A toy brand wants a building-brick kit for children from ten years up and for adults: a right hand and forearm on a stand, which the buyer builds at home and then programs from a phone. It should play rock, paper and scissors, point with one finger, hold a light object, and look good on a shelf between games. It is a display model to play with, not something to wear.

Children will force the fingers by hand, so nothing may break when they do. A pose must hold with the motors off. All mechanical assembly is done by the buyer, without glue or tools. The pieces must join the common brick system that buyers already own.

The brand sells it as a premium toy and has it made by a plastics moulder of building bricks. That maker can hold 0.01 mm on a fit, but has no labour for assembly beyond the electrical units.

| Need | Target or limit |
|---|---|
| Yearly volume | 20,000 kits |
| Room on the shelf, at any finger position, covers shut | 290 mm wide, 200 mm deep, 550 mm high |
| Mass when built | at most 1.2 kg |
| Load held at a fingertip | 50 g |
| Push across the four fingertips, forearm held | 15 N without breakage |
| Stability | stands on a 10° slope |
| Change from one gesture to another | within 3 s |
| Supply | 7.4 V rechargeable, charged from 5 V USB |
| Play on one charge | at least 30 min |
| Push needed to join pieces | at most 70 N |
| Brick system | 8 mm pitch; pin holes 4.9 mm; cross axles 4.7 mm; studs 4.84 x 1.8 mm; plates 3.2 mm |
| Toy safety | EN 71-1, EN IEC 62115; no tool-free access to the rechargeable cells |

## Design

**What the gestures and the children ask**

Scissors and pointing need the index and middle fingers to move alone. Ring and little finger always move together. With the thumb that makes four motions.

The working load is small: 50 g is 0.49 N. The severe load is a child. If the forearm is held and the fingertips are pushed with 15 N, the wrist 0.28 m below them sees 4.2 N·m.

**Cords or gears, four motors or five**

Cords would make slim fingers. But 0.49 N at 64 mm from the tip joint needs 8 N in a cord that runs at 4 mm radius, and a cord only pulls, so a return spring adds to that. The buyer would also have to tension it. Gears and axles drive both ways and go together by counting holes, so I use gears.

A fifth motor would add 30 g and a fifth bridge, where two dual drivers give four. No gesture needs it. One motor drives little and ring finger through a cross shaft and three pinions.

**One finger, from motor to tip**

Each finger is a stack between two thin posts. The bought motor is a 24 mm square planetary unit, 300 rpm free and 0.09 N·m stalled. It hangs in front of the posts and turns a single-start worm. The worm drives a 24-tooth wheel, a 28-tooth gear drives a 20-tooth one outside the outer post, and an 8-tooth pinion drives a 24-tooth gear on the crank shaft. The ratio is 24 x 20/28 x 3 = 51, so the crank turns at 1,800/51 = 35°/s without load.

Spur gears alone would need current to hold a pose. The worm's lead angle is atan(1/8) = 7°, below the 11° friction angle of dry plastic at 0.2, so it holds by itself.

A crank on each side moves the tail of a six-hole link through a three-hole coupler. Three pinions carry the same motion to the fingertip. While the knuckle bends by 54°, the fingertip turns by about 112°, which curls the whole finger from one motor.

At worst the fingertip rises 0.12 m per radian of crank, so 50 g needs 0.49 x 0.12 = 0.06 N·m. Ring and little finger together need 0.12 N·m. The drive is rated at 0.2 N·m.

**Why an open finger is not straight**

The crank is 11.3 mm long, the coupler and the link's tail 16 mm each. With these lengths the linkage has a dead point near 17° of knuckle angle, where the crank loses control of the link. I stop the finger at 28°. A hollow lug on each inner post stops the opening link and the closing crank, on both sides, so the two sides share the torque.

**Slip before breakage**

The motor could overload the small pinions, and so could a child. The worm wheel is therefore a PA6 ring that clicks round on a sprung acetal hub at 0.18 N·m. That is 0.18 x 20/28 x 3 = 0.39 N·m at the crank before friction, of which about 0.3 arrives. The motor needs about 0.18/(24 x 0.33) = 0.023 N·m to reach slip, well below stall. The controller limits each motor to 0.4 A and stops it when its current rises, so that in normal play the clutch stays still.

**The thumb lies flat**

The thumb has the same worm and clutch, turned on its side, then a row of four pinions to its 24-tooth gear. It swings through 125° about a vertical axis, so weight does not load its drive. Its rated 0.1 N·m gives 0.1/0.064 = 1.6 N at the tip. A heel and a toe on its arm meet the outer post just past each end of travel.

**Wrist and stand**

Two separate stems through the wrist would see about 90 MPa across their pin holes, more than ABS bears. I join them into a perforated plate, 7.8 mm thick. Across its row of eight holes the section modulus is about 200 mm³, so 4.2 N·m gives about 20 MPa, half of what ABS bears. The stress peaks at the edges of the holes come on top, and are still to be worked out.

I estimate the centre of gravity at 213 mm. A plain 10 x 12 hole frame reaches 40 mm to the side and would tip at atan(40/213) = 10.6°, less once the thumb's weight counts. Outriggers under the wings bring the nearest edge to 62 mm, which gives about 15° with that offset.

**Fits that a child can push and a mould can repeat**

At this volume every plastic element is injection moulded. Beams, plates and armour are ABS. Pins, axles and all gears but the nylon worm wheel are acetal, which springs and runs dry.

- Thick beams are cored between neighbouring holes that run the same way, to a 2 mm web.
- A cross hole grips its axle by 0.04 mm over one pair of arms only, so the hub springs oval and slides on by hand. In a thick beam the hole is straight for 5.6 mm and flared at both mouths.
- Pins are hollow and slotted. Their lips measure 5.5 mm and have to pass a 4.9 mm hole.
- A long pin takes about 12 N. If all of them stood ready in the frame, the three joined fingers would need some 160 N over thirteen, the thumb and the wrist frame some 100 N over eight, and a beam just over 70 N over six. So at most four stand ready for any part. The others are push pins with a head, which go through two to four holes and are pressed home from the back, one at a time, once the parts stand in place.
- Gears are module 1 with a 25° pressure angle, and are gated by a pin gate in three-plate moulds.

**Power and leads**

The control box holds a two-cell 7.4 V, 0.45 Ah pack, charger, radio and four bridges. Two screws close it. Moves are timed from the open stops, without encoders. The motors sit in the palm and the wrist is rigid, so the four flat leads run down to the box without crossing a joint. The palm light is a bought brick with its own cells and switch.

**Order of building and service**

1. Build the stand, then the forearm with the control box.
2. Set the palm frame on the wrist, and press in its push pins from the back.
3. Stack each finger sideways, timing the fingertip gear to a tooth. Join little, ring and middle finger, push them on together, and press in their push pins from the back; then the index finger, and the thumb with its own push pins.
4. Plug in the leads. Add plates, armour, core and trim, then the forearm's panels.

The lower rear panel flips up by 93° and uncovers the button, lamp, USB socket and motor plugs.

**Check against the brief**

| Target | Verdict |
|---|---|
| 20,000 a year | met in process: all made pieces but the circuit board are moulded |
| 290 x 200 x 550 mm | met: about 255 wide with the thumb out, 160 deep, 482 high with the fingers open |
| 1.2 kg | about 1.0 kg estimated; to be weighed |
| 50 g at a fingertip | met in torque: 0.06 N·m for one finger, 0.12 for the shared pair, against 0.2 |
| 15 N push | wrist about 20 MPa; the pull on the pins round it must be worked out against the 25 N at which their lips let go, and these joints are to be tested, and so are the lugs in the fingers, which take the push once an opening finger has reached its stop |
| 10° slope | about 15° estimated; to be tested |
| 3 s | 76° of crank in 2.2 s and 80° of thumb in 2.3 s without load; to be timed loaded. The thumb's full sweep takes 3.6 s, a miss: gestures must keep it within 3 x 35 = 105°, less under load, or its gearing must be quicker |
| 7.4 V, USB charging | met: two cells in series, filled from 5 V by a boost charger |
| 30 min | 0.45 Ah/(4 x 0.15 A) = 45 min on estimated current; to be tested |
| 70 N push | met by estimate where long pins go in: no part goes over more than four at once, 4 x 12 = 48 N, and a push pin through four holes takes at most as much. The push for one such pin and their hold against the 15 N push are to be tested, and so are the index bracket's three long and two short pins and the forearm's groups of seven and eight. Eight at once allow 70/8 = 8.75 N each; if they take more, some must become push pins. An axle through a fork and two posts takes an estimated 60 N, which a fit 0.01 mm tighter could push past the limit; to be tested, and the grip of the cross holes eased if it does |
| Brick system | met: drawn with 8 mm pitch, 4.9 mm holes, 4.7 mm axles, 4.84 x 1.8 mm studs and 3.2 mm plates |
| Toy safety | rechargeable cells: met, behind two screws. The rest is to be tested; the light brick's cell cover must be confirmed by its supplier |
| Premium price | not costed |
| Forced fingers | not shown: at slip the crank gear's teeth carry at least 0.39/0.012 = 32 N, and their strength is to be worked out |
| No glue or tools | met: only the control box has screws and adhesive, and the maker assembles it |

Weak spots that I accept or that stay open:

- The open hand keeps its fingers bent by 28° at the knuckle.
- The fits change noticeably with 0.01 mm, so first shots must be gauged by their push.
- Rows of pins at the wrist need hole positions that only a brick moulder holds. Slots would ease that, but would take the grip off the pins that carry the hand.
- The nylon ring is stiffer when dry, so a new clutch slips late until it has taken up moisture. This stays open: its dry slip torque must be worked out, and the rings moistened before packing if the pinions can't bear it.
- The thumb's row of gears leaves a few degrees of play.
- The charging plug sits to one side of a pin that holds the control box, so the box has to be held while the plug is pulled out.

design.py (build123d, millimetres) builds the pieces and their assembly, and ends with product, the parts list, where each made piece names the folder of its shop programs. Part 1 of 3:

FILE: design.py
"""Brick-built programmable hand: a kit of moulded pin-and-axle elements, four motors and a control box."""

import math
from collections import defaultdict, namedtuple
from functools import cache

from build123d import *


# ---- Sizes of the common brick system, with which every element mates ----
# Its studs, axles and friction pins grip by 0.04 to 0.07: they need brick moulds that hold 0.01, and would scatter in ordinary ones that hold 0.1.
U = 8                                       # pitch of holes and studs
PLAY = 0.1                                  # each face stands back from the grid by this
DRAFT = 0.6
LEAN = math.tan(math.radians(DRAFT))
BEAM_W = 7.4
HOLE, RECESS, RECESS_DEEP = 4.9, 6.2, 0.9   # pin hole, and the seat for a collar or lip at each mouth
AXLE, AXLE_ARM = 4.7, 1.84                  # cross axle
CROSS, CROSS_ARM = 4.74, 1.86               # the cross hole that takes it
CROSS_GRIP = 4.66                           # over one pair of its arms: the hub springs oval, and slides on by hand
PIN, PIN_BORE, COLLAR = 4.97, 3.0, 5.9
LIP, LIP_BACK = 5.5, 0.55                   # across the lips, and their crest from the end of the hole
SLOT, SLOT_LONG, BRIDGE = 1.6, 6.8, 1.2     # the slot that lets them spring, and what is left of the pin behind it
NECK, NECK_LONG = 4.85, 4                   # between its slots a long pin can't spring, so there it clears the hole
STUD, STUD_H, SOCKET = 4.84, 1.8, 4.8
PLATE_T, WALL, ROOF, TUBE_BORE = 3.2, 1.5, 1.2, 4.5
BAR = 3.2
LEAD_IN = 0.3                               # chamfer on every stud and every end of a cross axle
SEAT = 2.8                                  # a wall so deep needs no draft: there a cross hole grips
CORE_BOSS, CORE_WALL, CORE_WEB = 3.5, 1.2, 2    # a cored beam keeps this radius round each hole, these side walls and this web
CORE_DRAFT = 1.5
MODULE, PRESSURE, DEDENDUM, BACKLASH = 1, 25, 1.1, 0.15
ADDENDUM, PINION_ADDENDUM = 0.8, 0.95       # every mesh has a contact ratio of 1.18
SPUR_FACE, WIDE_FACE = 3.6, 7.6
WORM_D, WORM_ROOT, WORM_LONG = 9.8, 6.2, 23.6

X, Y, Z = Vector(1, 0, 0), Vector(0, 1, 0), Vector(0, 0, 1)
ON_FLOOR = (Align.CENTER, Align.CENTER, Align.MIN)


def at(x, y, z, along=X, face=Z):
    """A place: the element's own x lies along `along`, its own z (holes, studs, shank) along `face`."""
    return Plane((x, y, z), x_dir=along, z_dir=face).location


def listed(vector):
    return [round(v, 4) for v in vector]


def grid(nx, ny=1):
    """Stud or hole centres of an nx by ny element, the first at the origin."""
    return [(i * U, j * U) for i in range(nx) for j in range(ny)]


def spun(profile):
    """A solid of revolution about z from (radius, z) corners."""
    with BuildPart() as body:
        with BuildSketch(Plane.XZ):
            Polygon(*profile, align=None)
        revolve(axis=Axis.Z)
    return body.part


def slab(sketch, thick):
    """A sketch raised to both sides of the parting plane, with draft."""
    with BuildPart() as body:
        extrude(sketch, thick / 2, both=True, taper=DRAFT if thick > 6 else 0)
    return body.part


def raised(sketch, high, angle=DRAFT):
    """A cornered sketch raised along z, with draft on its walls; it has its true size at z = 0."""
    with BuildPart() as body:
        extrude(sketch, high, dir=Z)
        draft(body.faces().filter_by(Axis.Z, reverse=True), Plane.XY, angle)
    return body.part


@cache
def cross(arm=CROSS_ARM, across=CROSS, grip=CROSS_GRIP):
    """A cross that measures `across` along x and `grip` along y."""
    with BuildSketch() as section:
        Rectangle(arm, 2 * across)
        Circle(grip / 2, mode=Mode.INTERSECT)
        Rectangle(2 * across, arm)
        Circle(across / 2, mode=Mode.INTERSECT)
    return section.sketch


@cache
def pin_hole(thick=U, beyond=0):
    """The cutter of a pin hole through `thick` of the grid, about the origin."""
    end, floor = thick / 2 + beyond, thick / 2 - RECESS_DEEP
    mouth = lambda side: [(HOLE / 2 + floor * LEAN, side * floor), (RECESS / 2, side * floor), (RECESS / 2 + (RECESS_DEEP + beyond) * LEAN, side * end)]
    return spun([(0, -end), *mouth(-1)[::-1], (HOLE / 2, 0), *mouth(1), (0, end)])


@cache
def axle_hole(thick=U):
    """The cutter of a cross hole about the origin. In a thick beam it is straight for a seat to each side, and its mouths are flared."""
    with BuildPart() as cutter:
        extrude(cross(), SEAT if thick == U else thick / 2, both=True)
        if thick == U:
            with Locations(*[at(0, 0, way * SEAT, face=Z * way) for way in (-1, 1)]):
                add(raised(cross(), U / 2 - SEAT, -3))
    return cutter.part


@cache
def pocket(ends="oo", pitch=U):
    """The cutter that cores a beam from both faces, between two holes of these kinds that lie `pitch` apart about the origin.
    It leaves a boss round each; that of a pin hole ends at the floor of its recess."""
    deep, lean = (U - CORE_WEB) / 2, math.tan(math.radians(CORE_DRAFT))
    with BuildPart() as cutter:
        with BuildSketch(Plane.XY.offset(U / 2)):
            Rectangle(pitch, BEAM_W - 2 * CORE_WALL)
        extrude(amount=-deep, taper=CORE_DRAFT)
        for way, kind in zip((-1, 1), ends):
            high = deep if kind == "+" else deep - RECESS_DEEP
            with Locations((way * pitch / 2, 0, CORE_WEB / 2)):
                Cone(CORE_BOSS, CORE_BOSS - high * lean, high, align=ON_FLOOR, mode=Mode.SUBTRACT)
        mirror(about=Plane.XY)
    return cutter.part


@cache
def cross_bar(low, high):
    """A length of cross axle along z; an end that doesn't lie at z = 0 has a lead-in."""
    with BuildPart() as shaft:
        with BuildSketch(Plane.XY.offset(low)):
            add(cross(AXLE_ARM, AXLE, AXLE))
        extrude(amount=high - low)
        chamfer([edge for end in shaft.faces().filter_by(Axis.Z) if abs(end.center().Z) > PLAY for edge in end.edges()], LEAD_IN)
    return shaft.part


def stud_side(foot):
    """Half the outline of a stud that stands at the height `foot`, up to its top face."""
    return [(STUD / 2, foot), (STUD / 2, foot + STUD_H - LEAD_IN), (STUD / 2 - LEAD_IN, foot + STUD_H)]


@cache
def stud(root=0):
    """A stud on z = 0, whose shank goes on down by `root`."""
    return spun([(0, -root), (STUD / 2, -root), *stud_side(0)[1:], (0, STUD_H)])


def cut(cutter, places):
    """Takes a cutter out of the part that is being built, at each place."""
    if places:
        with Locations(*places):
            add(cutter, mode=Mode.SUBTRACT)


def strip(length):
    """A beam's outline, from its first hole at the origin to its last."""
    with BuildSketch() as outline:
        with Locations((length / 2, 0)):
            SlotCenterToCenter(length, BEAM_W)
    return outline.sketch


# ---- Beams ----
def make_beam(holes, thick=U, pitch=U):
    """holes: a letter for each place: o a pin hole, + a cross hole, - a pin hole from side to side, and a dot for none.
    A thick beam is cored between neighbouring holes that run the same way."""
    spots = lambda kind, way: [at(i * pitch, 0, 0, face=way) for i, letter in enumerate(holes) if letter == kind]
    gaps = lambda pair, way: [at((i + 0.5) * pitch, 0, 0, face=way) for i in range(len(holes)) if holes[i:i + 2] == pair]
    with BuildPart() as beam:
        add(slab(strip((len(holes) - 1) * pitch), thick - 2 * PLAY))
        cut(pin_hole(thick), spots("o", Z))
        cut(axle_hole(thick), spots("+", Z))
        cut(pin_hole(), spots("-", Y))
        if thick == U:
            cut(pocket(), gaps("oo", Z) + gaps("--", Y))
            cut(pocket("++"), gaps("++", Z))
    return beam.part


CORE_FOOT = 3.1     # the flat end of the connector clears a 24-tooth gear two holes away


def make_connector():
    """Three long: a cross hole at each end, a pin hole square to them between."""
    with BuildPart() as connector:
        add(make_beam("+-+"))
        split(bisect_by=Plane.YZ.offset(-CORE_FOOT))
    return connector.part


CRANK = U * math.sqrt(2)        # one hole along and one across
FORK_REACH, FORK_GAP = 2 * U, 2 * U


def make_fork(wide):
    """Bears a worm's axle two holes in front of a post, on two arms with cross holes. The wide one also takes the motor's pins."""
    inner, outer, end, front = FORK_GAP / 2 + PLAY, FORK_GAP / 2 + U / 2 - PLAY, FORK_REACH + BEAM_W / 2, BEAM_W / 2
    half = [(outer - 2, -front), (outer, 2 - front), (outer, end), (inner, end), (inner, front)] if wide else \
           [(1.5, -front), (outer, outer - front - 1.5), (outer, end), (inner, end), (inner, inner + 0.4), (front - 0.4, front)]
    with BuildSketch() as outline:
        Polygon(*half, *[(-x, y) for x, y in half[::-1]], align=None)
    with BuildPart() as fork:
        add(raised(outline.sketch, U / 2 - PLAY))
        mirror(about=Plane.XY)
        cut(pin_hole(), [(-U, 0), (0, 0), (U, 0)] if wide else [(0, 0)])
        cut(axle_hole(4 * U), [at(0, FORK_REACH, 0, Y, X)])
        if wide:
            cut(pocket(), [(-U / 2, 0), (U / 2, 0)])
        else:
            with BuildSketch(Plane.XY.offset(CORE_WEB / 2), Plane.XY.offset(-U / 2)):
                with Locations(*[at(way * 6.6, 4.2, 0, (way, 1, 0)) for way in (-1, 1)]):
                    SlotOverall(U, 1.8)
            extrude(amount=(U - CORE_WEB) / 2, mode=Mode.SUBTRACT)
    return fork.part


POST_HOLES = "+++ooo+ooo.oo"
LUG_D, LUG_BELOW = 6, 14.6                  # the stop on a post, and how far it lies below the last hole
HEEL, HEEL_R, HEEL_ANGLE, TOE, TOE_R = 15, 2, 175, (13, 4.4), 3


def make_post():
    """A thin beam. The hollow lug on its outer face stops the opening link and the closing crank, so a finger's two sides share the torque"""
    face, top = U / 4 - PLAY, 3 * U / 4 - PLAY
    with BuildPart() as post:
        add(make_beam(POST_HOLES, U / 2))
        with Locations(((len(POST_HOLES) - 1) * U - LUG_BELOW, 0)):
            add(spun([(0, face), (LUG_D / 2, face), (LUG_D / 2 - U / 2 * LEAN, top), (0, top)]))
            add(spun([(0, -face), (PIN_BORE / 2, -face), (PIN_BORE / 2 - 0.05, 0), (PIN_BORE / 2 + 0.05, top), (0, top)]), mode=Mode.SUBTRACT)
    return post.part


def make_outer_post(hand):
    """A thin beam with a flange toward the palm, which screens the crank's layer."""
    inner = U / 4 - PLAY
    with BuildPart() as post:
        add(make_beam("+oooooooo", U / 2))
        with BuildSketch(Plane.XY.offset(-inner)):
            with Locations((4.5 * U + PLAY, hand * (BEAM_W / 2 + 0.75))):
                Rectangle(4 * U - 1, 1.3, align=(Align.MIN, Align.CENTER))
        extrude(amount=U - 2 * PLAY, taper=DRAFT)
        with Locations((4.5 * U + 1, hand * BEAM_W / 2, 0)):
            Box(3.5 * U - 1, 0.8, 2 * inner, align=(Align.MIN, Align.CENTER, Align.CENTER))
    return post.part


def make_thumb_arm():
    """A tip arm with two stops, each 2 degrees past an end of the thumb's range: its heel meets the outer post's flange from inside, its toe from outside"""
    root = BEAM_W / 2 - 0.3
    with BuildPart() as arm:
        with BuildSketch():
            add(strip(2 * U))
            with PolarLocations(0, 1, HEEL_ANGLE):
                Polygon((0, -root), (HEEL, -HEEL_R), (HEEL, HEEL_R), (0, root), align=None)
            with PolarLocations(HEEL, 1, HEEL_ANGLE):
                Circle(HEEL_R)
            with Locations(TOE):
                Circle(TOE_R)
        extrude(amount=U / 4 - PLAY, both=True)
        cut(axle_hole(U / 2), [(0, 0), (2 * U, 0)])
        cut(pin_hole(U / 2), [(U, 0)])
    return arm.part


def make_eye():
    """A pin hole, and square to it a barrel that takes the end of an axle."""
    with BuildPart() as eye:
        add(spun([(0, PLAY - U / 2), (BEAM_W / 2 - 0.05, PLAY - U / 2), (BEAM_W / 2, 0), (BEAM_W / 2 - 0.05, U / 2 - PLAY), (0, U / 2 - PLAY)]))
        with Locations(at(0, 0, 0, Y, X)):
            Cylinder(BUSH_D / 2 - PLAY, 1.5 * U - PLAY, align=ON_FLOOR)
        add(pin_hole(), mode=Mode.SUBTRACT)
        cut(axle_hole(U + PLAY), [at(U, 0, 0, Y, X)])
    return eye.part


def make_sleeve(long=U):
    """A round pin connector; the long one has a window in which the lips of two pins open."""
    with BuildPart() as sleeve:
        Cylinder(BEAM_W / 2 if long == U else U / 2 - PLAY, long - 2 * PLAY)
        if long == U:
            add(pin_hole(), mode=Mode.SUBTRACT)
        else:
            seat = COLLAR / 2 + PLAY / 2
            mouth = [(HOLE / 2, RECESS_DEEP), (HOLE / 2 + 0.06, U - RECESS_DEEP), (seat, U - RECESS_DEEP), (seat, U), (0, U)]
            add(spun([*[(r, -z) for r, z in mouth[::-1]], *mouth]), mode=Mode.SUBTRACT)
            Box(U, LIP + PLAY, 2 * RECESS_DEEP, mode=Mode.SUBTRACT)
    return sleeve.part


def make_joiner():
    """A smooth sleeve, two long, with a cross hole."""
    with BuildPart() as joiner:
        Cylinder(BUSH_D / 2, 2 * U - 2 * PLAY)
        add(axle_hole(2 * U), mode=Mode.SUBTRACT)
    return joiner.part


def stations(start, end):
    """The holes of a bar: at whole pitches from its start, and one at its end."""
    way = Vector(end) - Vector(start)
    return [tuple(listed(spot)[:2]) for spot in (*[Vector(start) + way.normalized() * k * U for k in range(int(way.length / U + 0.01))], Vector(end))]


def frame(bars, origin=(0, 0), fields=(), crosses=(), blank=()):
    """Cored beams moulded as one, about the point `origin`. bars: the two end holes of each;
    fields: opposite corner holes of perforated plates; crosses: the holes that take an axle; blank: places without a hole."""
    wide, own = U - 2 * PLAY, lambda *spots: sum(map(Vector, spots), Vector()) / len(spots) - Vector(origin)
    filled = {(x, y) for (x0, y0), (x1, y1) in fields for x in range(x0, x1 + 1, U) for y in range(y0, y1 + 1, U)}
    cells = [own((x, y), (x + U, y + U)) for x, y in sorted(filled) if {(x + U, y), (x, y + U), (x + U, y + U)} <= filled]
    holes, cored, gaps = set(filled), set(blank), defaultdict(list)
    for bar in bars:        # where bars meet, only the first of them is cored
        spots = stations(*bar)
        pairs = [pair for pair in zip(spots, spots[1:]) if not cored & set(pair) and not set(pair) <= filled]
        holes, cored = holes | set(spots), cored.union(*pairs)
        for pair in pairs:
            ends = "".join("+" if spot in crosses else "o" for spot in pair)
            gaps[ends, round(math.dist(*pair), 2)].append(at(*own(*pair), own(pair[1]) - own(pair[0])))
    with BuildSketch() as plan:
        for start, end in bars:
            with Locations(at(*own(start, end), own(end) - own(start))):
                SlotCenterToCenter(math.dist(start, end), wide)
        for low, high in fields:
            with Locations(own(low, high)):
                RectangleRounded(high[0] - low[0] + wide, high[1] - low[1] + wide, wide / 2)
    with BuildPart() as piece:
        add(raised(plan.sketch, wide / 2))
        mirror(about=Plane.XY)
        cut(pin_hole(), [own(spot) for spot in sorted(holes - {*blank, *crosses})])
        cut(axle_hole(), [own(spot) for spot in crosses])
        for kind, spots in gaps.items():
            cut(pocket(*kind), spots)
        dimple = spun([(0, CORE_WEB / 2), (1.85, CORE_WEB / 2), (1.95, U / 2), (0, U / 2)])
        cut(dimple, [at(*cell, face=Z * side) for cell in cells for side in (-1, 1)])
    return piece.part


STAND_X, STAND_Y, LEG_Y = 36, 44, 20
WING_X, WING_Y, WING_HALF = 60, 68, (12, 28)        # the outriggers' edge bars, and half the length of each
LEGS = [(x, y) for x in (-STAND_X, STAND_X) for y in (-LEG_Y, LEG_Y)]
EDGE_PINS = [((way * WING_X, y), X * way) for way in (-1, 1) for y in (-4, 4)] + [((x, way * WING_Y), Y * way) for way in (-1, 1) for x in (-20, 20)]


def make_stand_frame():
    """An open frame of 10 x 12 holes with an outrigger under each wing, so the model tips only over the edge of its stand.
    The legs come up through four cross holes; the edge tiles' pins open their lips in notches behind the edge bars"""
    short, long = WING_HALF
    floor, bars = U / 2 - RECESS_DEEP, []
    for way in (-1, 1):
        bars += [((way * STAND_X, -STAND_Y), (way * STAND_X, STAND_Y)), ((-long, way * WING_Y), (long, way * WING_Y)), ((way * WING_X, -short), (way * WING_X, short))]
    for way in (-1, 1):
        bars += [((-half, way * y), (half, way * y)) for half, y in ((WING_X, short), (STAND_X, long), (STAND_X, STAND_Y))]
        bars += [((x, way * STAND_Y), (x, way * WING_Y)) for x in (-long, long)]
    with BuildPart() as side_hole:
        add(spun([(0, -floor), (HOLE / 2, -floor), (HOLE / 2 + floor * LEAN, floor), (RECESS / 2, floor), (RECESS / 2 + RECESS_DEEP * LEAN, U / 2), (0, U / 2)]))
        with BuildSketch(Plane.XZ):
            with Locations((0, -U / 2)):
                Rectangle(RECESS, 2 * RECESS_DEEP)
        extrude(amount=U / 2, both=True, taper=-DRAFT)
    with BuildPart() as stand:
        add(frame(bars, crosses=LEGS, blank=[spot for spot, _ in EDGE_PINS]))
        cut(side_hole.part, [at(*spot, 0, Z.cross(way), way) for spot, way in EDGE_PINS])
        with Locations(*[(x, y, -U / 2) for x, y in LEGS]):
            Cylinder(CORE_BOSS, 2 * RECESS_DEEP, mode=Mode.SUBTRACT)
    return stand.part


# Two frames carry the hand. Their holes are given as x and height in the finished model.
RAIL_X, SIDE_X, STEM_X = STAND_X, 44, 20            # the forearm's rails and side rails, and the stems that rise into the palm
WAIST_Z, SCREEN_Z, SHOULDER_Z, WRIST_Z = 120, (136, 152), 168, 184
RIB_Z, THUMB_Z = (208, 232, 272, 288), 228
THUMB_RIBS = (THUMB_Z - 3 * U // 2, THUMB_Z + 3 * U // 2)
BRACKET_X, INDEX_PIVOT, INDEX_LEAN = 44, (52, RIB_Z[3]), 9
INDEX_HOLES = [tuple(Vector(INDEX_PIVOT) + Vector(3 * U, up).rotate(Axis.Z, -INDEX_LEAN))[:2] for up in (U, -2 * U)]


def make_wrist_frame():
    """Five rungs and two stems, joined to a perforated plate through the wrist. There it bears 15 N at the fingertips with 20 MPa"""
    rungs = [(SIDE_X if z == SHOULDER_Z else RAIL_X, z) for z in (WAIST_Z, *SCREEN_Z, SHOULDER_Z, WRIST_Z)]
    stems = [((x, WAIST_Z), (x, RIB_Z[2])) for x in (-STEM_X, STEM_X)]
    fields = [((-STEM_X, SCREEN_Z[0]), (STEM_X, THUMB_RIBS[1])), ((-STEM_X - U, SHOULDER_Z), (STEM_X + U, THUMB_RIBS[0]))]
    return frame([((-half, z), (half, z)) for half, z in rungs] + stems, (0, SHOULDER_Z), fields)


def make_index_bracket():
    """Ties the leaning index finger to three of the palm's ribs"""
    upper, lower = INDEX_HOLES
    top, middle, foot = [(BRACKET_X, z) for z in (RIB_Z[3], RIB_Z[2], THUMB_RIBS[1])]
    anchor = (INDEX_PIVOT[0], RIB_Z[2])
    bars = [(top, foot), (INDEX_PIVOT, upper), (anchor, lower), (lower, upper), (top, INDEX_PIVOT), (middle, anchor)]
    return frame(bars, middle)


# ---- Pins, axles and bushes ----
def pin_end(long):
    """Half the outline of a pin's shank, from the collar to its tip. The lip has a lead-in, and a back of 45 degrees that lets go at about 25 N."""
    crest, tip = long - LIP_BACK, long - PLAY
    half = NECK_LONG / 2
    neck = [(r, k * U + z) for k in range(1, int(long // U)) for r, z in ((PIN / 2, -half - LEAD_IN), (NECK / 2, -half), (NECK / 2, half), (PIN / 2, half + LEAD_IN))]
    return [(PIN / 2, RECESS_DEEP - PLAY), *neck, (PIN / 2, crest - (LIP - PIN) / 2), (LIP / 2, crest), (HOLE / 2 - 0.05, tip), (PIN_BORE / 2, tip)]


def spring(end, reach=SLOT_LONG):
    """Slots the pin's end that lies at z = end, and pares its lips to an oval that passes a hole once the halves have closed."""
    with BuildPart(mode=Mode.PRIVATE) as cutter:
        with BuildSketch():
            Circle(U / 2)
            SlotOverall(LIP + 0.06, HOLE, rotation=90, mode=Mode.SUBTRACT)
        extrude(amount=BRIDGE, both=True)
        Box(U, SLOT, 2 * reach)
    cut(cutter.part, [(0, 0, end)])


def make_pin(below, above):
    """A hollow pin with a collar at the origin and slotted, lipped ends; above = 0 gives a stud in place of that end. A long pin's middle is slotted too."""
    collar, ends = RECESS_DEEP - PLAY, [end for end in (-below, above) if end]
    upper = [(COLLAR / 2, collar), *pin_end(above)] if above else [(COLLAR / 2, 0), *stud_side(0), (PIN_BORE / 2, STUD_H)]
    with BuildPart() as pin:
        add(spun([*[(r, -z) for r, z in pin_end(below)[::-1]], (COLLAR / 2, -collar), *upper]))
        for end in ends:
            spring(end, min(SLOT_LONG, (below + (above or STUD_H) - BRIDGE) / len(ends)))
        if above > U:
            with Locations((0, 0, U / 2)):
                Box(U, SLOT, U - 2 * BRIDGE, mode=Mode.SUBTRACT)
    return pin.part


def make_push_pin(holes):
    """A hollow pin that is pushed down through so many holes, until its head sinks into the recess of the first; the origin lies on top of that."""
    with BuildPart() as pin:
        add(spun([*[(r, -z) for r, z in pin_end(holes * U)[::-1]], (COLLAR / 2, PLAY - RECESS_DEEP), (COLLAR / 2, -PLAY), (PIN_BORE / 2, -PLAY)]))
        spring(-holes * U)
        with Locations(*[(0, 0, (0.5 - k) * U) for k in range(1, holes)]):
            Box(U, SLOT, U - 2 * BRIDGE, mode=Mode.SUBTRACT)
    return pin.part


def make_collar_pin():
    """A half-length pin under a round plate with one stud."""
    with BuildPart() as pin:
        add(spun([*[(r, -z) for r, z in pin_end(U / 2)[::-1]], (COLLAR / 2, PLAY - RECESS_DEEP), (COLLAR / 2, PLATE_T), *stud_side(PLATE_T), (PIN_BORE / 2, PLATE_T + STUD_H)]))
        spring(-U / 2)
    return pin.part


def make_pivot():
    """Half a length of cross axle below the origin; above it a smooth journal, and a head that sinks into the recess of a thin beam."""
    top = U / 2 - PLAY
    with BuildPart() as pivot:
        add(spun([(0, 0), (AXLE / 2, 0), (AXLE / 2, top - 0.65), (COLLAR / 2, top - 0.65), (COLLAR / 2, top), (PIN_BORE / 2, top), (PIN_BORE / 2 - 0.1, 1.6), (0, 1.6)]))
        add(cross_bar(-top, 0))
    return pivot.part


def make_axle(studs, stop=False):
    """stop: a flat head at the upper end, which sinks into a hole's recess."""
    half = studs * U / 2 - PLAY
    with BuildPart() as axle:
        add(cross_bar(-half, half))
        if stop:
            with Locations((0, 0, half - 0.35)):
                Cylinder(COLLAR / 2, 0.7)
    return axle.part


def make_axle_pin(long=U):
    """A pin below the collar, one length or half a length of cross axle above it."""
    collar = RECESS_DEEP - PLAY
    with BuildPart() as pin:
        add(spun([(0, -BRIDGE), (PIN_BORE / 2, -BRIDGE), *[(r, -z) for r, z in pin_end(U)[::-1]], (COLLAR / 2, -collar), (COLLAR / 2, 0), (0, 0)]))
        add(cross_bar(0, long - PLAY))
        spring(-U)
    return pin.part


HOSE_D, FERRULE_D, FERRULE_LONG = 4, 6, 10


def make_hose_end():
    """One length of cross axle below the origin; above it a ribbed ferrule, into which the hose is pushed."""
    grooves = [(FERRULE_D / 2 - deep, z + step) for z in (2, 4.5, 7) for deep, step in ((0, 0), (0.2, 0.2), (0.2, 1), (0, 1.2))]
    mouth = [(FERRULE_D / 2, FERRULE_LONG), (HOSE_D / 2 + LEAD_IN, FERRULE_LONG), (HOSE_D / 2, FERRULE_LONG - LEAD_IN)]
    with BuildPart() as end:
        add(spun([(0, 0), (FERRULE_D / 2, 0), *grooves, *mouth, (HOSE_D / 2, WALL), (0, WALL)]))
        add(cross_bar(PLAY - U, 0))
    return end.part


BUSH_D, BUSH_WAIST, BUSH_RIM = 7.2, 6.5, 1.1


def make_bush(long=U):
    end = long / 2 - PLAY
    side = [(BUSH_WAIST / 2, end - BUSH_RIM - 0.4), (BUSH_D / 2, end - BUSH_RIM), (BUSH_D / 2, end), (0, end)]
    with BuildPart() as bush:
        add(spun([*[(r, -z) for r, z in side[::-1]], *side]))
        add(axle_hole(long), mode=Mode.SUBTRACT)
    return bush.part


# ---- Gears, module 1; a tooth stands on each arm of the cross hole ----
@cache
def toothed(teeth):
    """Stub involute teeth, each thinned by half the backlash; inside the base circle their flanks are radial."""
    pitch = teeth * MODULE / 2
    base, root, tip = pitch * math.cos(math.radians(PRESSURE)), pitch - DEDENDUM, pitch + (PINION_ADDENDUM if teeth == 8 else ADDENDUM)
    unwound = lambda r: math.sqrt(max(r * r / base / base - 1, 0)) - math.acos(min(base / r, 1))
    half = lambda r: (math.pi * MODULE / 2 - BACKLASH / 2) / (2 * pitch) + unwound(pitch) - unwound(r)
    polar = lambda r, a: (r * math.cos(a), r * math.sin(a))
    start, step = max(base, root), 2 * math.pi / teeth
    flank, foot = [start, (start + tip) / 2, tip], half(start)
    with BuildSketch() as wheel:
        with BuildLine():
            for k in range(teeth):
                for side in (-1, 1):
                    ThreePointArc(*[polar(r, k * step + side * half(r)) for r in flank])
                    if start > root:
                        Line(polar(root, k * step + side * foot), polar(start, k * step + side * half(start)))
                Line(polar(tip, k * step - half(tip)), polar(tip, k * step + half(tip)))
                Line(polar(root, k * step + foot), polar(root, (k + 1) * step - foot))
        make_face()
    return wheel.sketch


def make_pinion():
    with BuildPart() as pinion:
        extrude(toothed(8), WIDE_FACE / 2, both=True)
        add(axle_hole(), mode=Mode.SUBTRACT)
    return pinion.part


def make_spur_gear():
    """24 teeth on a thin web, with four pin holes round the hub."""
    rim, web, ring = 9.6, 1.6, 4 * math.sqrt(2)
    with BuildPart() as gear:
        extrude(toothed(24), SPUR_FACE / 2, both=True)
        for side in (-1, 1):
            with Locations((0, 0, side * SPUR_FACE / 2)):
                Cylinder(rim, SPUR_FACE - web, mode=Mode.SUBTRACT)
        with BuildSketch():
            Circle(3.6)
            with PolarLocations(ring, 4, 45):
                Circle(3.4)
        extrude(amount=WIDE_FACE / 2 - 0.1, both=True)
        with PolarLocations(ring, 4, 45):
            Cylinder(HOLE / 2, U, mode=Mode.SUBTRACT)
        add(axle_hole(), mode=Mode.SUBTRACT)
    return gear.part


def make_wide_gear(teeth):
    """Double-bevel gear: full teeth in the middle, coned off to both faces; rim, four spokes and hub."""
    tip, face, web = teeth * MODULE / 2 + ADDENDUM, WIDE_FACE / 2, 1.6
    rim = teeth * MODULE / 2 - 3
    with BuildPart() as gear:
        extrude(toothed(teeth), face, both=True)
        add(spun([(0, -face), (tip - 1.6, -face), (tip + 0.4, -1), (tip + 0.4, 1), (tip - 1.6, face), (0, face)]), mode=Mode.INTERSECT)
        with BuildSketch(Plane.XY.offset(web / 2), Plane.XY.offset(-face)):
            Circle(rim)
            Circle(3.5, mode=Mode.SUBTRACT)
            Rectangle(2 * tip, 1.3, mode=Mode.SUBTRACT)
            Rectangle(1.3, 2 * tip, mode=Mode.SUBTRACT)
            if teeth > 20:
                with PolarLocations(U, 4):
                    Circle(3.4, mode=Mode.SUBTRACT)
        extrude(amount=face - web / 2, mode=Mode.SUBTRACT)
        if teeth > 20:
            with PolarLocations(U, 4):
                Cylinder(HOLE / 2, U, mode=Mode.SUBTRACT)
        add(axle_hole(), mode=Mode.SUBTRACT)
    return gear.part


# Slip clutch, acetal on nylon (friction 0.2 to 0.25): four sprung noses on the hub climb out of the wheel's notches at 0.18 N m, once the nylon has settled in room air.
# The notches adjoin, so wherever it stops the noses slide into one, and lie unstrained
CLUTCH_D, CLUTCH_BORE, NOTCHES, NOTCH, RAMP = 21, 18, 32, 0.5, 30
HUB_W, SPOKE, ARM_T, NOSE_AT = 6.4, 2, 1.2, 67.5


def vee(tip, deep):
    """A nose that points along x, with its ramps."""
    half = deep / math.tan(math.radians(RAMP))
    return [(tip, 0), (tip - deep, half), (tip - deep, -half)]


def make_clutch_ring():
    """The worm wheel: 24 teeth on a notched drum, which clicks round on its hub when a digit is forced."""
    with BuildPart() as ring:
        extrude(toothed(24), SPUR_FACE / 2, both=True)
        Cylinder(CLUTCH_D / 2, WIDE_FACE)
        with BuildSketch():
            Polygon(*[Vector(CLUTCH_BORE / 2 + NOTCH * (k % 2 == 0), 0).rotate(Axis.Z, k * 180 / NOTCHES) for k in range(2 * NOTCHES)], align=None)
        extrude(amount=WIDE_FACE / 2, both=True, mode=Mode.SUBTRACT)
    return ring.part


def make_clutch_hub():
    """Four spokes centre the wheel; from two of them a spring arm curves to each side."""
    land, arm = CLUTCH_BORE / 2 - PLAY, CLUTCH_BORE / 2 - 2 * PLAY
    with BuildSketch() as plan:
        Circle(land)
        Circle(3, mode=Mode.SUBTRACT)
        with BuildSketch(mode=Mode.INTERSECT):
            Rectangle(CLUTCH_D, SPOKE)
            Rectangle(SPOKE, CLUTCH_D)
        with BuildSketch():
            Circle(arm)
            Circle(arm - ARM_T, mode=Mode.SUBTRACT)
            Rectangle(2 * arm * math.cos(math.radians(NOSE_AT + 10.5)), CLUTCH_D, mode=Mode.SUBTRACT)
        for angle in (NOSE_AT, -NOSE_AT):
            with PolarLocations(0, 2, angle):
                Polygon(*vee(CLUTCH_BORE / 2 + NOTCH - 0.04, 0.85), align=None)
    with BuildPart() as hub:
        extrude(plan.sketch, HUB_W / 2, both=True)
        Cylinder(3.6, WIDE_FACE)
        add(axle_hole(), mode=Mode.SUBTRACT)
    return hub.part


WORM_LEAD = math.pi * MODULE


def make_worm():
    """One start, right-handed; at z = 0 the groove faces +x. It grips its axle only on a seat in the middle."""
    tip, root, flank = WORM_D / 2 + 0.2, WORM_ROOT / 2, math.tan(math.radians(PRESSURE))
    floor = 0.45     # half the groove's width at the root: 0.1 of backlash on the wheel's straight teeth
    with BuildPart() as turn:
        with BuildLine() as path:
            Helix(WORM_LEAD, WORM_LEAD, root)
        with BuildSketch(Plane.XZ):
            Polygon((root, -floor), (tip, -floor - (tip - root) * flank), (tip, floor + (tip - root) * flank), (root, floor), align=None)
        sweep(path=path.line, is_frenet=True)
    with BuildPart() as worm:
        Cylinder(WORM_D / 2, WORM_LONG, rotation=(0, 0, 45))
        for k in range(-5, 5):
            cut(turn.part, [(0, 0, k * WORM_LEAD)])
        add(axle_hole(2 * SEAT), mode=Mode.SUBTRACT)
        with BuildSketch(Plane.XY.offset(SEAT), Plane.XY.offset(-SEAT - WORM_LONG / 2)):
            add(cross(grip=CROSS))
        extrude(amount=WORM_LONG / 2, mode=Mode.SUBTRACT)
    return worm.part


# ---- Plates and tiles: underside at z = 0, first stud at the origin ----
def rectangle(nx, ny):
    return [(-U / 2, -U / 2), (nx * U - U / 2, -U / 2), (nx * U - U / 2, ny * U - U / 2), (-U / 2, ny * U - U / 2)]


def make_plate(nx, ny, studs=True, outline=None):
    """A plate, tile or wedge plate; studs: all, none, or a list. Walls and tubes underneath grip the studs of the next one."""
    with BuildSketch() as plan:
        Polygon(*(outline or rectangle(nx, ny)), align=None)
        offset(amount=-PLAY, kind=Kind.INTERSECTION)
    with BuildSketch() as room:
        add(plan.sketch)
        offset(amount=-WALL, kind=Kind.INTERSECTION)
    fits = lambda x, y, r: all(plan.sketch.faces()[0].is_inside((x + i * r, y + j * r, 0)) for i in (-1, 1) for j in (-1, 1))
    hollow = PLATE_T - ROOF
    with BuildPart() as plate:
        add(raised(plan.sketch, PLATE_T))
        extrude(room.sketch, hollow, dir=Z, mode=Mode.SUBTRACT)
        if ny > 1:
            with BuildSketch() as tube:
                Circle(U / math.sqrt(2) - SOCKET / 2)
                Circle(TUBE_BORE / 2, mode=Mode.SUBTRACT)
            with Locations(*[(x + U / 2, y + U / 2) for x, y in grid(nx - 1, ny - 1) if fits(x + U / 2, y + U / 2, 5)]):
                add(extrude(tube.sketch, hollow, mode=Mode.PRIVATE))
        elif nx > 1:
            with Locations(*[(x + U / 2, y) for x, y in grid(nx - 1)]):
                Cylinder((U - SOCKET) / 2, hollow, align=ON_FLOOR)
        if studs:
            with Locations(*[(x, y, PLATE_T) for x, y in (grid(nx, ny) if studs is True else studs) if fits(x, y, STUD / 2 + PLAY)]):
                add(stud())
    return plate.part


# ---- Fingertips: z runs along the digit from its joint, the pad faces -y ----
TIP_CORE, TIP_PAD, TIP_POINT = 2 * U, 5 * U, 8 * U
NAIL_R, NAIL_TOP, SKIN = 19, 12.4, 1.4


def make_pad():
    """A quarter ellipse: a cross hole at the origin, two pin holes along x and one along y."""
    edge = BEAM_W / 2
    with BuildSketch() as outline:
        with BuildLine():
            Line((0, -edge), (2 * U, -edge))
            RadiusArc((2 * U, -edge), (2 * U + 2.7, 2.5), -edge)
            RadiusArc((2 * U + 2.7, 2.5), (0.3, U + edge), -26)
            RadiusArc((0.3, U + edge), (-edge, U), -edge)
            Line((-edge, U), (-edge, 0))
            RadiusArc((-edge, 0), (0, -edge), -edge)
        make_face()
    with BuildPart() as pad:
        add(slab(outline.sketch, U - 2 * PLAY))
        for side in (-1, 1):
            with BuildSketch(Plane.XY.offset(side * U / 2)):
                Polygon((4, 4.2), (13.5, 4.2), (9.5, 7.4), (4, 9.4), align=None)
            extrude(amount=2.9, dir=Z * -side, mode=Mode.SUBTRACT)
        cut(axle_hole(), [(0, 0)])
        cut(pin_hole(), [(U, 0), (2 * U, 0), (0, U)])
        cut(pocket("+o"), [(U / 2, 0)])
        cut(pocket(), [(1.5 * U, 0)])
    return pad.part


def lug(span, thick, high):
    """A lug round holes that lie `span` apart along x. It rises from z = 0, and widens with draft toward its shell at y = -high."""
    with BuildSketch(Plane.ZX.offset(-high)) as foot:
        with Locations((thick / 2, 0)):
            Rectangle(thick, span + BEAM_W + 2 * high * LEAN)
    with BuildPart() as block:
        extrude(foot.sketch, high + BEAM_W / 2, taper=DRAFT)
        fillet(block.edges().filter_by(lambda edge: abs(edge.tangent_at().Z) > 0.9).group_by(Axis.Y)[-1], BEAM_W / 2 - PLAY)
    return block.part


def make_nail(hand):
    """The curved fairing on the back of a fingertip; its wide side lies toward hand * x."""
    root, thick = TIP_PAD - U + PLAY, U - RECESS_DEEP - 2 * PLAY
    with BuildPart() as nail:
        with BuildSketch(Plane.XY.offset(root - PLAY / 2)):
            with Locations((0, NAIL_TOP - NAIL_R)):
                Circle(NAIL_R)
                Circle(NAIL_R - SKIN, mode=Mode.SUBTRACT)
        extrude(amount=TIP_POINT - root + PLAY)
        with BuildSketch(Plane.XZ):
            Polygon((-3.95, root - PLAY), (12, root - PLAY), (7, TIP_POINT - 5), (0, TIP_POINT), (-3.95, TIP_POINT - 4), align=None)
        extrude(amount=-2 * U, mode=Mode.INTERSECT)
        add(at(PLAY - U / 2, U, TIP_PAD + 1.5 * U, Z, X) * lug(U, thick, BEAM_W / 2))
        add(at(0, U, root, -X, Z) * lug(0, thick, BEAM_W / 2))
        cut(pin_hole(), [at(0, U, TIP_PAD + k * U, Y, X) for k in (1, 2)] + [at(0, U, TIP_PAD - U / 2)])
        if hand < 0:
            mirror(about=Plane.YZ, mode=Mode.REPLACE)
    return nail.part


def make_oval():
    """A 1 x 2 plate with round ends and hollow top."""
    with BuildPart() as oval:
        extrude(strip(U), PLATE_T, taper=DRAFT)
        with BuildSketch(Plane.XY.offset(PLATE_T)):
            with Locations((U / 2, 0)):
                SlotCenterToCenter(U, SOCKET + 0.4)
                Circle(1.3, mode=Mode.SUBTRACT)
        extrude(amount=-1.3, mode=Mode.SUBTRACT)
        with Locations(*grid(2)):
            Cylinder(SOCKET / 2, PLATE_T, align=ON_FLOOR, mode=Mode.SUBTRACT)
    return oval.part


def make_handle(studs, closed=False):
    """Two round plates joined by a bar."""
    with BuildPart() as handle:
        with Locations(at(studs * U / 2, 0, PLATE_T / 2, Y, X)):
            Cylinder(BAR / 2 - PLAY, studs * U)
        with Locations((0, 0), (studs * U, 0)):
            Cylinder(BEAM_W / 2, PLATE_T, align=ON_FLOOR)
            Cylinder(SOCKET / 2, PLATE_T - ROOF * closed, align=ON_FLOOR, mode=Mode.SUBTRACT)
    return handle.part


SHIELD_R, SHIELD_BACK = 28, 9.5


def make_thumb_fairing():
    """A flange with two sockets for studs, and a curved, pointed shield that stands on it behind the thumb's gears."""
    with BuildPart() as fairing:
        with BuildSketch(Plane.YZ):
            with Locations((SHIELD_BACK - SHIELD_R, U)):
                Circle(SHIELD_R)
                Circle(SHIELD_R - SKIN, mode=Mode.SUBTRACT)
        extrude(amount=3 * U, both=True)
        with BuildSketch(Plane.XZ):
            Polygon((-21, -5.8), (10, -5.8), (19, 10), (15, 17), (-21, 17), align=None)
            with Locations((-10, -1)):
                Circle(HOLE / 2, mode=Mode.SUBTRACT)
        extrude(amount=-2 * U, mode=Mode.INTERSECT)
        add(at(U / 2, 0, PLAY - U / 4, -X, Z) * lug(U, U / 2 - 2 * PLAY, SHIELD_BACK - 1.9))
        with Locations(*grid(2)):
            Cylinder(SOCKET / 2, U, mode=Mode.SUBTRACT)
    return fairing.part


# ---- Bought: medium brick motor, 3 x 3 x 6 holes; its face is at z = 0 ----
MOTOR_W, MOTOR_LONG, OUTPUT_D, OUTPUT_LONG = 3 * U - 2 * PLAY, 6 * U - 2 * PLAY, 7.6, 9


def make_motor_case():
    with BuildPart() as case:
        with BuildSketch(Plane.XY.offset(-PLAY)):
            RectangleRounded(MOTOR_W, MOTOR_W, 7)
        extrude(amount=-MOTOR_LONG)
        with Locations((0, 0, -PLAY)):
            Cylinder(OUTPUT_D / 2 + PLAY, 2 * (OUTPUT_LONG + PLAY), mode=Mode.SUBTRACT)
        cut(pin_hole(), [(-U, 0, -U / 2), (U, 0, -U / 2)])
    return case.part


def make_motor_output():
    with BuildPart() as output:
        with Locations((0, 0, -PLAY - OUTPUT_LONG / 2)):
            Cylinder(OUTPUT_D / 2, OUTPUT_LONG)
        cut(axle_hole(2 * U), [(0, 0, 0)])
    return output.part


# ---- Small trim: each sits on a stud at its origin ----
ROUND, BRICK_H, FOOT_H = 7.6, 3 * PLATE_T, 5.2


def make_round(high=PLATE_T, studded=True):
    """Round 1 x 1 tile, or plate or brick with a hollow stud."""
    edge, roof = ROUND / 2 - high * LEAN, high - ROOF
    top = [*stud_side(high), (PIN_BORE / 2, high + STUD_H), (PIN_BORE / 2, roof)] if studded else [(0, high), (0, roof)]
    with BuildPart() as piece:
        add(spun([(SOCKET / 2, 0), (ROUND / 2, 0), (edge, high), *top, (SOCKET / 2 - roof * LEAN * (high > PLATE_T), roof)]))
    return piece.part


def make_knob():
    """A round plate that ends in a dome."""
    with BuildPart() as knob:
        with BuildSketch(Plane.XZ):
            for radius, high, mode in ((ROUND / 2, 2.6, Mode.ADD), (SOCKET / 2, 2.4, Mode.SUBTRACT)):
                Rectangle(radius, high, align=Align.MIN, mode=mode)
                with Locations((0, high)):
                    Circle(radius, mode=mode)
            Rectangle(U, U, align=Align.MIN, mode=Mode.INTERSECT)
        revolve(axis=Axis.Z)
    return knob.part


def make_peg(keyed):
    """A round plate with a bar on top, or with half a length of cross axle."""
    with BuildPart() as peg:
        add(make_round(studded=False))
        with Locations((0, 0, PLATE_T)):
            add(cross_bar(0, U / 2 - PLAY)) if keyed else Cone(BAR / 2, BAR / 2 - 6 * LEAN, 6, align=ON_FLOOR)
    return peg.part


SIDE_STUD = 5.6     # height of the studs on a brick's sides


def make_stud_brick():
    """A 1 x 1 brick with a stud on top and on two sides."""
    half = U / 2 - PLAY
    with BuildPart() as brick:
        with BuildSketch(Plane.XY.offset(SIDE_STUD)) as waist:
            Rectangle(2 * half, 2 * half)
        extrude(waist.sketch, BRICK_H - SIDE_STUD, taper=DRAFT)
        extrude(waist.sketch, SIDE_STUD, dir=-Z, taper=DRAFT)
        with Locations(*[at(way * U / 2, 0, SIDE_STUD, Y, X * way) for way in (-1, 1)]):
            add(stud(ROOF))
        with Locations((0, 0, BRICK_H)):
            add(stud())
            Cylinder(PIN_BORE / 2, 2 * STUD_H, mode=Mode.SUBTRACT)
        add(bore(BRICK_H - ROOF), mode=Mode.SUBTRACT)
    return brick.part


ROD_AXIS = FOOT_H - BAR / 2


def make_rod(long, back=0, collars=(), end=None, d=BAR, rows=(0,)):
    """A round foot with a bar along x (one in each of `rows`). collars: where rings stand on it;
    end: a "ball", a spanner's "jaw", or the two ends of a cross bar."""
    with BuildPart() as rod:
        add(spun([(0, 0), (BEAM_W / 2 - 0.1, 0), (BEAM_W / 2 - 0.05, ROD_AXIS), (BEAM_W / 2 - 0.1, FOOT_H + 0.3), (0, FOOT_H + 0.3)]))
        with Locations(*[at(-back, y, ROD_AXIS, Y, X) for y in rows]):
            Cylinder(d / 2, long + back, align=ON_FLOOR)
        for x in collars:
            with Locations(*[at(x, y, ROD_AXIS, Y, X) for y in rows]):
                Cylinder(d / 2 + 0.8, 2)
        with Locations((long, 0, ROD_AXIS)):
            if end == "ball":
                Sphere(BAR / 2)
            elif end == "jaw":
                Cylinder(3.4, 2.8)
                with Locations((2, 0)):
                    Box(6, BAR, U, mode=Mode.SUBTRACT)
        if isinstance(end, tuple):
            with Locations(at(long, end[0], ROD_AXIS, X, Y)):
                Cylinder(d / 2 + 0.2, end[1] - end[0], align=ON_FLOOR)
        add(spun([(0, 0), (SOCKET / 2, 0), (SOCKET / 2, 2), (PIN_BORE / 2, 2), (PIN_BORE / 2, U), (0, U)]), mode=Mode.SUBTRACT)
    return rod.part


def make_grille(across=False):
    """A 1 x 2 tile with two slots along it, or a ladder with four across."""
    with BuildPart() as grille:
        add(make_plate(2, 1, False))
        with BuildSketch(Plane.XY.offset(PLATE_T)):
            with Locations((U / 2, 0)):
                with GridLocations(3.5, 3, *((4, 1) if across else (1, 2))):
                    Rectangle(*((2.1, 4.6) if across else (12.6, 1.5)))
        extrude(amount=-ROOF, mode=Mode.SUBTRACT)
    return grille.part

def make_wheel_tile():
    """A 2 x 2 tile with four quarter windows."""
    with BuildPart() as tile:
        add(make_plate(2, 2, False))
        with BuildSketch(Plane.XY.offset(PLATE_T)):
            with Locations((U / 2, U / 2)):
                Circle(6.1)
                Circle(3.4, mode=Mode.SUBTRACT)
                Rectangle(2 * U, 1.8, mode=Mode.SUBTRACT)
                Rectangle(1.8, 2 * U, mode=Mode.SUBTRACT)
        extrude(amount=-ROOF, mode=Mode.SUBTRACT)
    return tile.part


WEDGE_TOP, WEDGE_LONG, WEDGE_DEEP = 9, 3 * U, 12     # its top face lies 9 above its sockets


def make_wedge():
    """The faceted knuckle wedge, with two studs on its top face; the origin lies between its two sockets."""
    lift, wall = STUD_H + PLAY, 1.5

    def facets(inset, drop):
        with BuildPart() as solid:
            for y, half, deep in ((WEDGE_TOP - inset, 2 * U - PLAY, WEDGE_DEEP), (WEDGE_TOP - WEDGE_LONG + inset, U + 1.5, 7)):
                with BuildSketch(Plane.XZ.offset(-y)):
                    Polygon((inset - half, lift - drop), (half - inset, lift - drop), (half - inset - 0.2, deep * 0.6 - inset / 2), (U - inset / 2, deep - inset),
                            (inset / 2 - U, deep - inset), (inset + 0.2 - half, deep * 0.6 - inset / 2), align=None)
            loft(ruled=True)
            with BuildSketch(mode=Mode.PRIVATE) as plan:        # the two end walls lean in
                with Locations((0, WEDGE_TOP - WEDGE_LONG / 2)):
                    Rectangle(5 * U, WEDGE_LONG - 2 * inset)
            add(raised(plan.sketch, 2 * U), mode=Mode.INTERSECT)
        return solid.part

    with BuildPart() as wedge:
        add(facets(0, 0))
        add(facets(wall, 1), mode=Mode.SUBTRACT)
        add(posts([(-U / 2, 0), (U / 2, 0)], WEDGE_DEEP) & facets(wall / 2, 2))
        cut(bore(U), [(-U / 2, 0), (U / 2, 0)])
        with Locations(*[at(x, WEDGE_TOP, U, X, Y) for x in (-U / 2, U / 2)]):
            add(stud(ROOF))
    return wedge.part


POST_R, WEB = 3.5, 3.2


def post(high, radius=POST_R, lean=LEAN):
    """A drafted boss, narrowest at its foot."""
    return spun([(0, 0), (radius, 0), (radius + high * lean, high), (0, high)])


def posts(spots, high, lean=LEAN):
    """Bosses that stand on studs; two neighbours are tied by a web."""
    with BuildPart() as group:
        with Locations(*spots):
            add(post(high, lean=lean))
        if len(spots) == 2 and math.dist(*spots) == U:
            start, end = Vector(spots[0]), Vector(spots[1])
            with BuildSketch(Plane((start + end) / 2, x_dir=end - start, z_dir=Z)):
                Rectangle(U / 2, WEB)
            extrude(amount=high, taper=-DRAFT)
    return group.part


def bore(high):
    return spun([(0, 0), (SOCKET / 2, 0), (SOCKET / 2 - high * LEAN, high), (0, high)])


def cross_bore(deep, high):
    """A cross hole for an axle that enters by `deep`: straight for a short seat above the middle of that, with draft below and above."""
    low, seat = deep / 2, 1.6
    with BuildPart() as cutter:
        with BuildSketch(Plane.XY.offset(low)):
            add(cross())
        extrude(amount=seat)
        with Locations(at(0, 0, low, face=-Z)):
            add(raised(cross(), low, -DRAFT))
        with Locations((0, 0, low + seat)):
            add(raised(cross(), high - low - seat))
    return cutter.part


# ---- The core: a bought light brick, 2 x 2, switched by turning its middle stud, and the dish on that stud ----
DISH_R, DISH_RISE, SWITCH_D = 24, 5.5, 7


def make_light_brick():
    with BuildPart() as brick:
        with Locations((U / 2, U / 2)):
            Box(2 * U - 2 * PLAY, 2 * U - 2 * PLAY, BRICK_H, align=ON_FLOOR)
        with Locations((U / 2, U / 2, BRICK_H)):
            Cylinder(SWITCH_D / 2 + PLAY, 6, mode=Mode.SUBTRACT)
        with Locations(*grid(2, 2)):
            Cylinder(SOCKET / 2, 2, align=ON_FLOOR, mode=Mode.SUBTRACT)
    return brick.part


def make_light_switch():
    with BuildPart() as switch:
        add(spun([(0, -3), (SWITCH_D / 2, -3), (SWITCH_D / 2, PLATE_T), *stud_side(PLATE_T), (0, PLATE_T + STUD_H)]))
    return switch.part


def make_dish():
    """A shallow dish, six studs across, with three raised rings."""
    rim, crown, wall = -1.4, DISH_RISE - 1.4, 1.5
    with BuildPart() as dish:
        with BuildSketch(Plane.XZ):
            with BuildLine():
                ThreePointArc((0, crown + wall), (DISH_R / 2, crown + wall - DISH_RISE / 4), (DISH_R, rim + wall))
                Line((DISH_R, rim + wall), (DISH_R, rim))
                ThreePointArc((DISH_R, rim), (DISH_R / 2, crown - DISH_RISE / 4), (ROUND / 2, crown - 0.1))
                Polyline((ROUND / 2, crown - 0.1), (ROUND / 2 - 0.1, 0), (SOCKET / 2, 0), (SOCKET / 2, STUD_H), (SOCKET / 2 - 0.05, crown), (0, crown), (0, crown + wall))
            make_face()
            with Locations(*[(r, crown + wall - DISH_RISE * (r / DISH_R) ** 2 - 0.2) for r in (6, 14, 19)]):
                Circle(0.7)
        revolve(axis=Axis.Z)
    return dish.part


# ---- Armour. Each panel is drawn as seen from outside, in the coordinates of the face that carries it; heights count from its studs. ----
# crown: a point on the skin's ridge; heading and slope: the ridge's direction; radius: the skin's curve across it (None: flat);
# rim: the depth of its edge (None: walls down to the floor); floor: where skin and rim end; sockets: the studs it grips, the first is the piece's origin;
# keyed: its sockets are cross holes of this depth, for axle pins that snap into the frame; crosses: cross holes through its skin
Panel = namedtuple("Panel", "outline sockets crown radius heading slope rim floor holes dents studs dome keyed crosses", defaults=(None, 90, 0, 2.6, 0, (), (), (), False, 0, ()))
PANEL_T, TAB_T, DENT, BOSS_R = 1.5, 1.7, 0.4, 4.15
HATCH_T, HATCH_STUDS = 4.6, [(28, -80), (28, -88), (28, -96), (20, -88), (20, -104)]


def oblong(x0, x1, y0, y1):
    return [(x0 + PLAY, y0 + PLAY), (x1 - PLAY, y0 + PLAY), (x1 - PLAY, y1 - PLAY), (x0 + PLAY, y1 - PLAY)]


def mirrored(panel):
    flip = lambda rows: [(-row[0], *row[1:]) for row in rows]
    return panel._replace(outline=flip(panel.outline)[::-1], sockets=flip(panel.sockets), crown=flip([panel.crown])[0], heading=180 - panel.heading,
                          holes=flip(panel.holes), dents=flip(panel.dents), studs=flip(panel.studs))


PANELS = {
    # palm
    "Upper palm fairing": Panel([(-74, 307), (-71, 303.6), (7.8, 319.6), (5, 332), (-1, 335), (-9, 335), (-69, 312)], [(-12, 320), (-20, 320)], (8, 319, 10), 24, 11.5, 3, floor=-1.8,
                                holes=[(-4, 330)], dents=[(0, 325, 14, 1.4)]),
    "Lower palm fairing": Panel([(-73, 299), (-67, 293.4), (-34, 293.4), (7.8, 292), (7.8, 319), (-70.5, 303.1)], [(-12, 304), (-44, 304)], (8, 309, 11), 42, 7, 3, holes=[(1, 297)]),
    "Upper thumb fairing": Panel([(42, 315), (49, 315), (49, 309), (65.5, 292.4), (72.4, 292.4), (72.4, 286), (79.5, 286), (79.5, 313), (48, 341), (42, 335)],
                                 [(60, 312), (68, 304)], (56, 313, 8.4), 50, -45, holes=[(48, 324.5), (75, 296.5)]),
    "Lower thumb fairing": Panel([(24.2, 204.2), (33, 204.2), (56, 208), (81, 238), (76, 243.8), (48.2, 243.8), (48.2, 232), (45, 231), (31, 214), (24.2, 213)],
                                 [(28, 208), (52, 240)], (45, 226, 13), 46, 50, floor=5, holes=[(38, 209.8), (63, 239)]),
    "Column fairing": Panel(oblong(72, 80, 244, 285.6), [(76, 256), (76, 280)], (76, 256, 6.5), 6.5, rim=None, dents=[(76, z, 5, 1.2) for z in (262, 274)]),
    "Heel panel": Panel(oblong(-12, 12, 196, 228), [(-8, 208), (8, 208)], (0, 230, 19), 75, 0, rim=3, floor=7, dents=[(0, 221, 4.6, 4.6), (-8, 227, 2, 4), (8, 227, 2, 4)]),
    "Roller": Panel(oblong(-8, 8, 236, 252), [(-4, 248), (4, 248)], (0, 236, 19), 20, 0, floor=9.4),
    "Brow slope": Panel(oblong(-8, 8, 324, 341), [(-4, 328), (4, 328)], (0, 324, 5.4), 22, 0, rim=2, floor=-3.8),
    "Corner panel": Panel(oblong(-72, -36, 276, 293), [(-44, 280), (-44, 288)], (-44, 280, 6.5), 33, floor=-10.2, dents=[(-43, 287, 4.6, 4.6)]),
    "Narrow fairing": Panel([(-64, 275.6), (-64, 246), (-55, 237), (-48.2, 243), (-48.2, 275.6)], [(-52, 264), (-52, 256)], (-48, 256, 6.2), 22, rim=2, floor=-2.1),
    "Corner shell": Panel(oblong(-68, -32.1, 198, 236), [(-44, 232), (-36, 232)], (-38, 228, 6), 34, rim=2, floor=-9, dome=True),
    "Cheek tile": Panel([(-47.9, 251.8), (-47.9, 220), (-40, 211), (-32.2, 211), (-32.2, 251.8)], [(-44, 240), (-36, 240)], (-40, 240, 11), rim=4, dents=[(-40, 221, 12, 1.2)]),
    "Edge panel": Panel(oblong(-24, 0, 199, 287), [(-20, 264), (-20, 280)], (0, 278, 6.5), 140, 0, rim=3, floor=-21, keyed=U / 2,
                        dents=[(-10, z, 10, 3) for z in (213, 219, 225, 262, 268, 274)]),
    # back of the hand
    "Upper back panel": Panel([(-26, 295.1), (55, 295.1), (55, 300), (61, 300), (61, 306), (55, 306), (55, 319), (-26, 317), (-26, 306), (-34, 306), (-34, 300), (-26, 300)],
                              [(-12, 304), (36, 304)], (14, 304, 17.6), 150, rim=2, keyed=U, dents=[(x, 307, 3.5, 12) for x in (-15, -9, -3, 35, 41, 47)]),
    "Lower back panel": Panel([(-27, 256), (-24, 256), (55, 286), (55, 288), (61, 288), (61, 294.8), (-34, 294.8), (-34, 288), (-27, 288)], [(-12, 280), (28, 280)], (14, 280, 17.6), 150, rim=2, keyed=U),
    "Inner back fairing": Panel([(-66.8, 310.5), (-61.8, 295), (-43.8, 237), (-40, 235), (-36.6, 240), (-41, 265), (-41, 305), (-43, 315), (-47, 315)], [(-44, 256), (-44, 264)], (-62, 295, 13), 34, 107, 2, floor=2,
                                holes=[(-46, 305)], dents=[(-60, 303, 1.4, 12)], studs=[(-54, 309.5, 13)]),
    "Outer back fairing": Panel([(-85, 311), (-80, 292), (-54, 238.5), (-47.5, 234), (-44.6, 237), (-62.4, 295), (-69, 311)], [(-60, 264), (-52, 248)], (-62, 295, 13), 26, 107, 2, holes=[(-77, 301)]),
    "Back flat panel": Panel(oblong(-32, -8, 202, 255.6), [(-20, 208), (-20, 248), (-28, 232), (-12, 232)], (-20, 230, 9), rim=5,
                             holes=[(x, z) for x in (-27.5, -12.5) for z in (215, 245)], dents=[(-20, 229, 3.5, 30)]),
    "Back middle fairing": Panel([(-7.8, 214), (-2, 210), (10, 220), (15, 240), (15, 269.5), (-7.8, 261)], [(4, 232), (4, 256)], (-4, 240, 9), 45),
    "Back heel fairing": Panel([(-44, 232.5), (-43, 209), (-38, 203), (-32.2, 208), (-32.2, 232.5)], [(-36, 216), (-36, 224)], (-33, 220, 7), 30),
    # forearm
    "Long fairing": Panel([(-31.8, 101.5), (-0.5, 101.5), (-0.5, 112), (-14, 181), (-20, 187), (-23.9, 183), (-23.9, 156), (-31.8, 156)], [(-20, 120), (-28, 120), (-20, 168)],
                          (-22, 102, 19), 50, 90, -4.5, floor=9, keyed=U, holes=[(-6, 110)], dents=[(-24, 108, 2, 16)]),
    "Short fairing": Panel([(0.2, 101.5), (31.8, 101.5), (31.8, 152), (27, 156), (20, 150), (15.5, 110), (0.2, 110)], [(28, 120), (28, 136)], (26, 102, 19), 70, 90, -4, floor=10,
                           keyed=U, dents=[(28.5, 126, 1.2, 28)], studs=[(20, 105.5, 19.6), (28, 105.5, 19.6)]),
    "Hatch panel": Panel(oblong(-16, 8, -132, -76.2), [(-4, -80), (-4, -112)], (-4, 0, 5.6), 60, rim=3.6, holes=[(x, z) for z in (-87, -119) for x in (-11.5, 3.5)],
                         dents=[(-4, -103, 3.5, 40), (-11.5, -77, 2, 6), (3.5, -77, 2, 6)]),
    "Narrow hatch wing": Panel([(-31.8, -76.3), (-31.8, -124), (-24, -124), (-24, -131), (-16.1, -131), (-16.1, -76.3)], [(-28, -80), (-28, -112)], (0, 0, HATCH_T), rim=None,
                               holes=[(-20.3, -119)], studs=[(-x, z, HATCH_T) for x, z in HATCH_STUDS]),
    "Wide hatch wing": Panel([(8.1, -76.3), (8.1, -131), (24, -131), (24, -124), (31.8, -124), (31.8, -76.3)], [(28, -80), (28, -112)], (0, 0, HATCH_T), rim=None,
                             holes=[(20, -119)], studs=[(x, z, HATCH_T) for x, z in HATCH_STUDS]),
    "Upper strip": Panel(oblong(-12, 12, -76, 14), [(-12, -8), (12, -8), (-12, -64), (12, -64)], (0, 0, 4), rim=PANEL_T,
                         dents=[(0, -32, 2.5, 60), (-7, -55, 6.4, 6.4), (7, -55, 6.4, 6.4)], crosses=[(-7, -55), (7, -55)], studs=[(-7, 4, 4), (7, 4, 4)]),
    "Lower strip": Panel(oblong(-12, 12, -126, -76), [(-12, -80), (12, -80), (-12, -104), (12, -104)], (0, 0, 4), rim=PANEL_T, dents=[(0, -101, 5, 47)], studs=[(x, y, 4) for x in (-8, 0, 8) for y in (-86, -102, -118)]),
    "Side fairing right": Panel([(12.1, -75.9), (36, -75.9), (36, -60), (23, 7), (17, 12), (12.1, 10)], [(12, -24), (12, -56)], (12, 0, 4), 30, rim=PANEL_T, floor=-9, holes=[(29, -62)]),
    "Side panel right": Panel(oblong(12, 36.1, -132, -76), [(12, -88), (12, -96)], (12, 0, 4), 30, rim=PANEL_T, floor=-9, holes=[(29, -86), (29, -118)]),
    # stand, and two small slopes
    "Nameplate": Panel(oblong(-16, 16, -70, -56), [(-12, -60), (12, -60)], (0, -70, 3.8), None, 90, 23, PANEL_T),
    "Slope": Panel(oblong(-4, 12, -4, 4), [(0, 0)], (0, 0, 8), None, 0, -22, None),
}
PANELS |= {name.replace("right", "left"): mirrored(panel) for name, panel in PANELS.items() if name.endswith("right")}


def ridge(panel):
    """The frame of the skin's ridge, about the panel's first socket: x along it, z out of the skin."""
    (x, y, high), (x0, y0) = panel.crown, panel.sockets[0]
    return Pos(x - x0, y - y0, high) * Rot(0, 0, panel.heading) * Rot(0, -panel.slope, 0)


def vault(panel, depth):
    """All that lies deeper than `depth` under the skin."""
    if not panel.radius:
        return ridge(panel) * Pos(0, 0, -depth - 50) * Solid.make_box(600, 600, 100, Plane((-300, -300, -50)))
    centre = ridge(panel) * Pos(0, 0, -panel.radius) * Rot(0, 90, 0)
    return centre * (Solid.make_sphere(panel.radius - depth) if panel.dome else Solid.make_cylinder(panel.radius - depth, 600, Plane.XY.offset(-300)))


def skin_height(panel, x, y, depth=0):
    """The height of the skin, or of the surface `depth` under it."""
    (x0, y0, high), turn, slope = panel.crown, math.radians(panel.heading), math.radians(panel.slope)
    along, across = (x - x0) * math.cos(turn) + (y - y0) * math.sin(turn), (y - y0) * math.cos(turn) - (x - x0) * math.sin(turn)
    drop = panel.radius - math.sqrt(max((panel.radius - depth) ** 2 - across ** 2 - along ** 2 * panel.dome, 0)) if panel.radius else depth
    return high + along * math.tan(slope) - drop / math.cos(slope)


def hole_places(panel):
    """The middle of each short pin hole; it is sunk until the skin stands above its recess all round."""
    x0, y0 = panel.sockets[0]
    lowest = lambda x, y: min(skin_height(panel, x + spot.position.X, y + spot.position.Y) for spot in PolarLocations(RECESS / 2, 12).local_locations)
    return [(x - x0, y - y0, min(skin_height(panel, x, y) + 0.3, lowest(x, y) + 0.75) - U / 4) for x, y in panel.holes]


def socket_places(panel):
    x0, y0 = panel.sockets[0]
    return [(x - x0, y - y0) for x, y in panel.sockets]


def within(outline, x, y):
    return sum((y0 > y) != (y1 > y) and x < x0 + (x1 - x0) * (y - y0) / (y1 - y0) for (x0, y0), (x1, y1) in zip(outline, outline[1:] + outline[:1])) % 2 == 1


def has_tabs(panel):
    """Sockets on the edge reach under the neighbouring panel as low tabs."""
    return not within(panel.outline, *panel.sockets[0])


def plan_of(panel, inset=0):
    """The outline as a drafted prism that stands on the panel's floor."""
    x0, y0 = panel.sockets[0]
    with BuildSketch() as plan:
        Polygon(*[(x - x0, y - y0) for x, y in panel.outline], align=None)
        if inset:
            offset(amount=-inset, kind=Kind.INTERSECTION)
    return Pos(0, 0, panel.floor) * raised(plan.sketch, 3 * U - panel.floor)
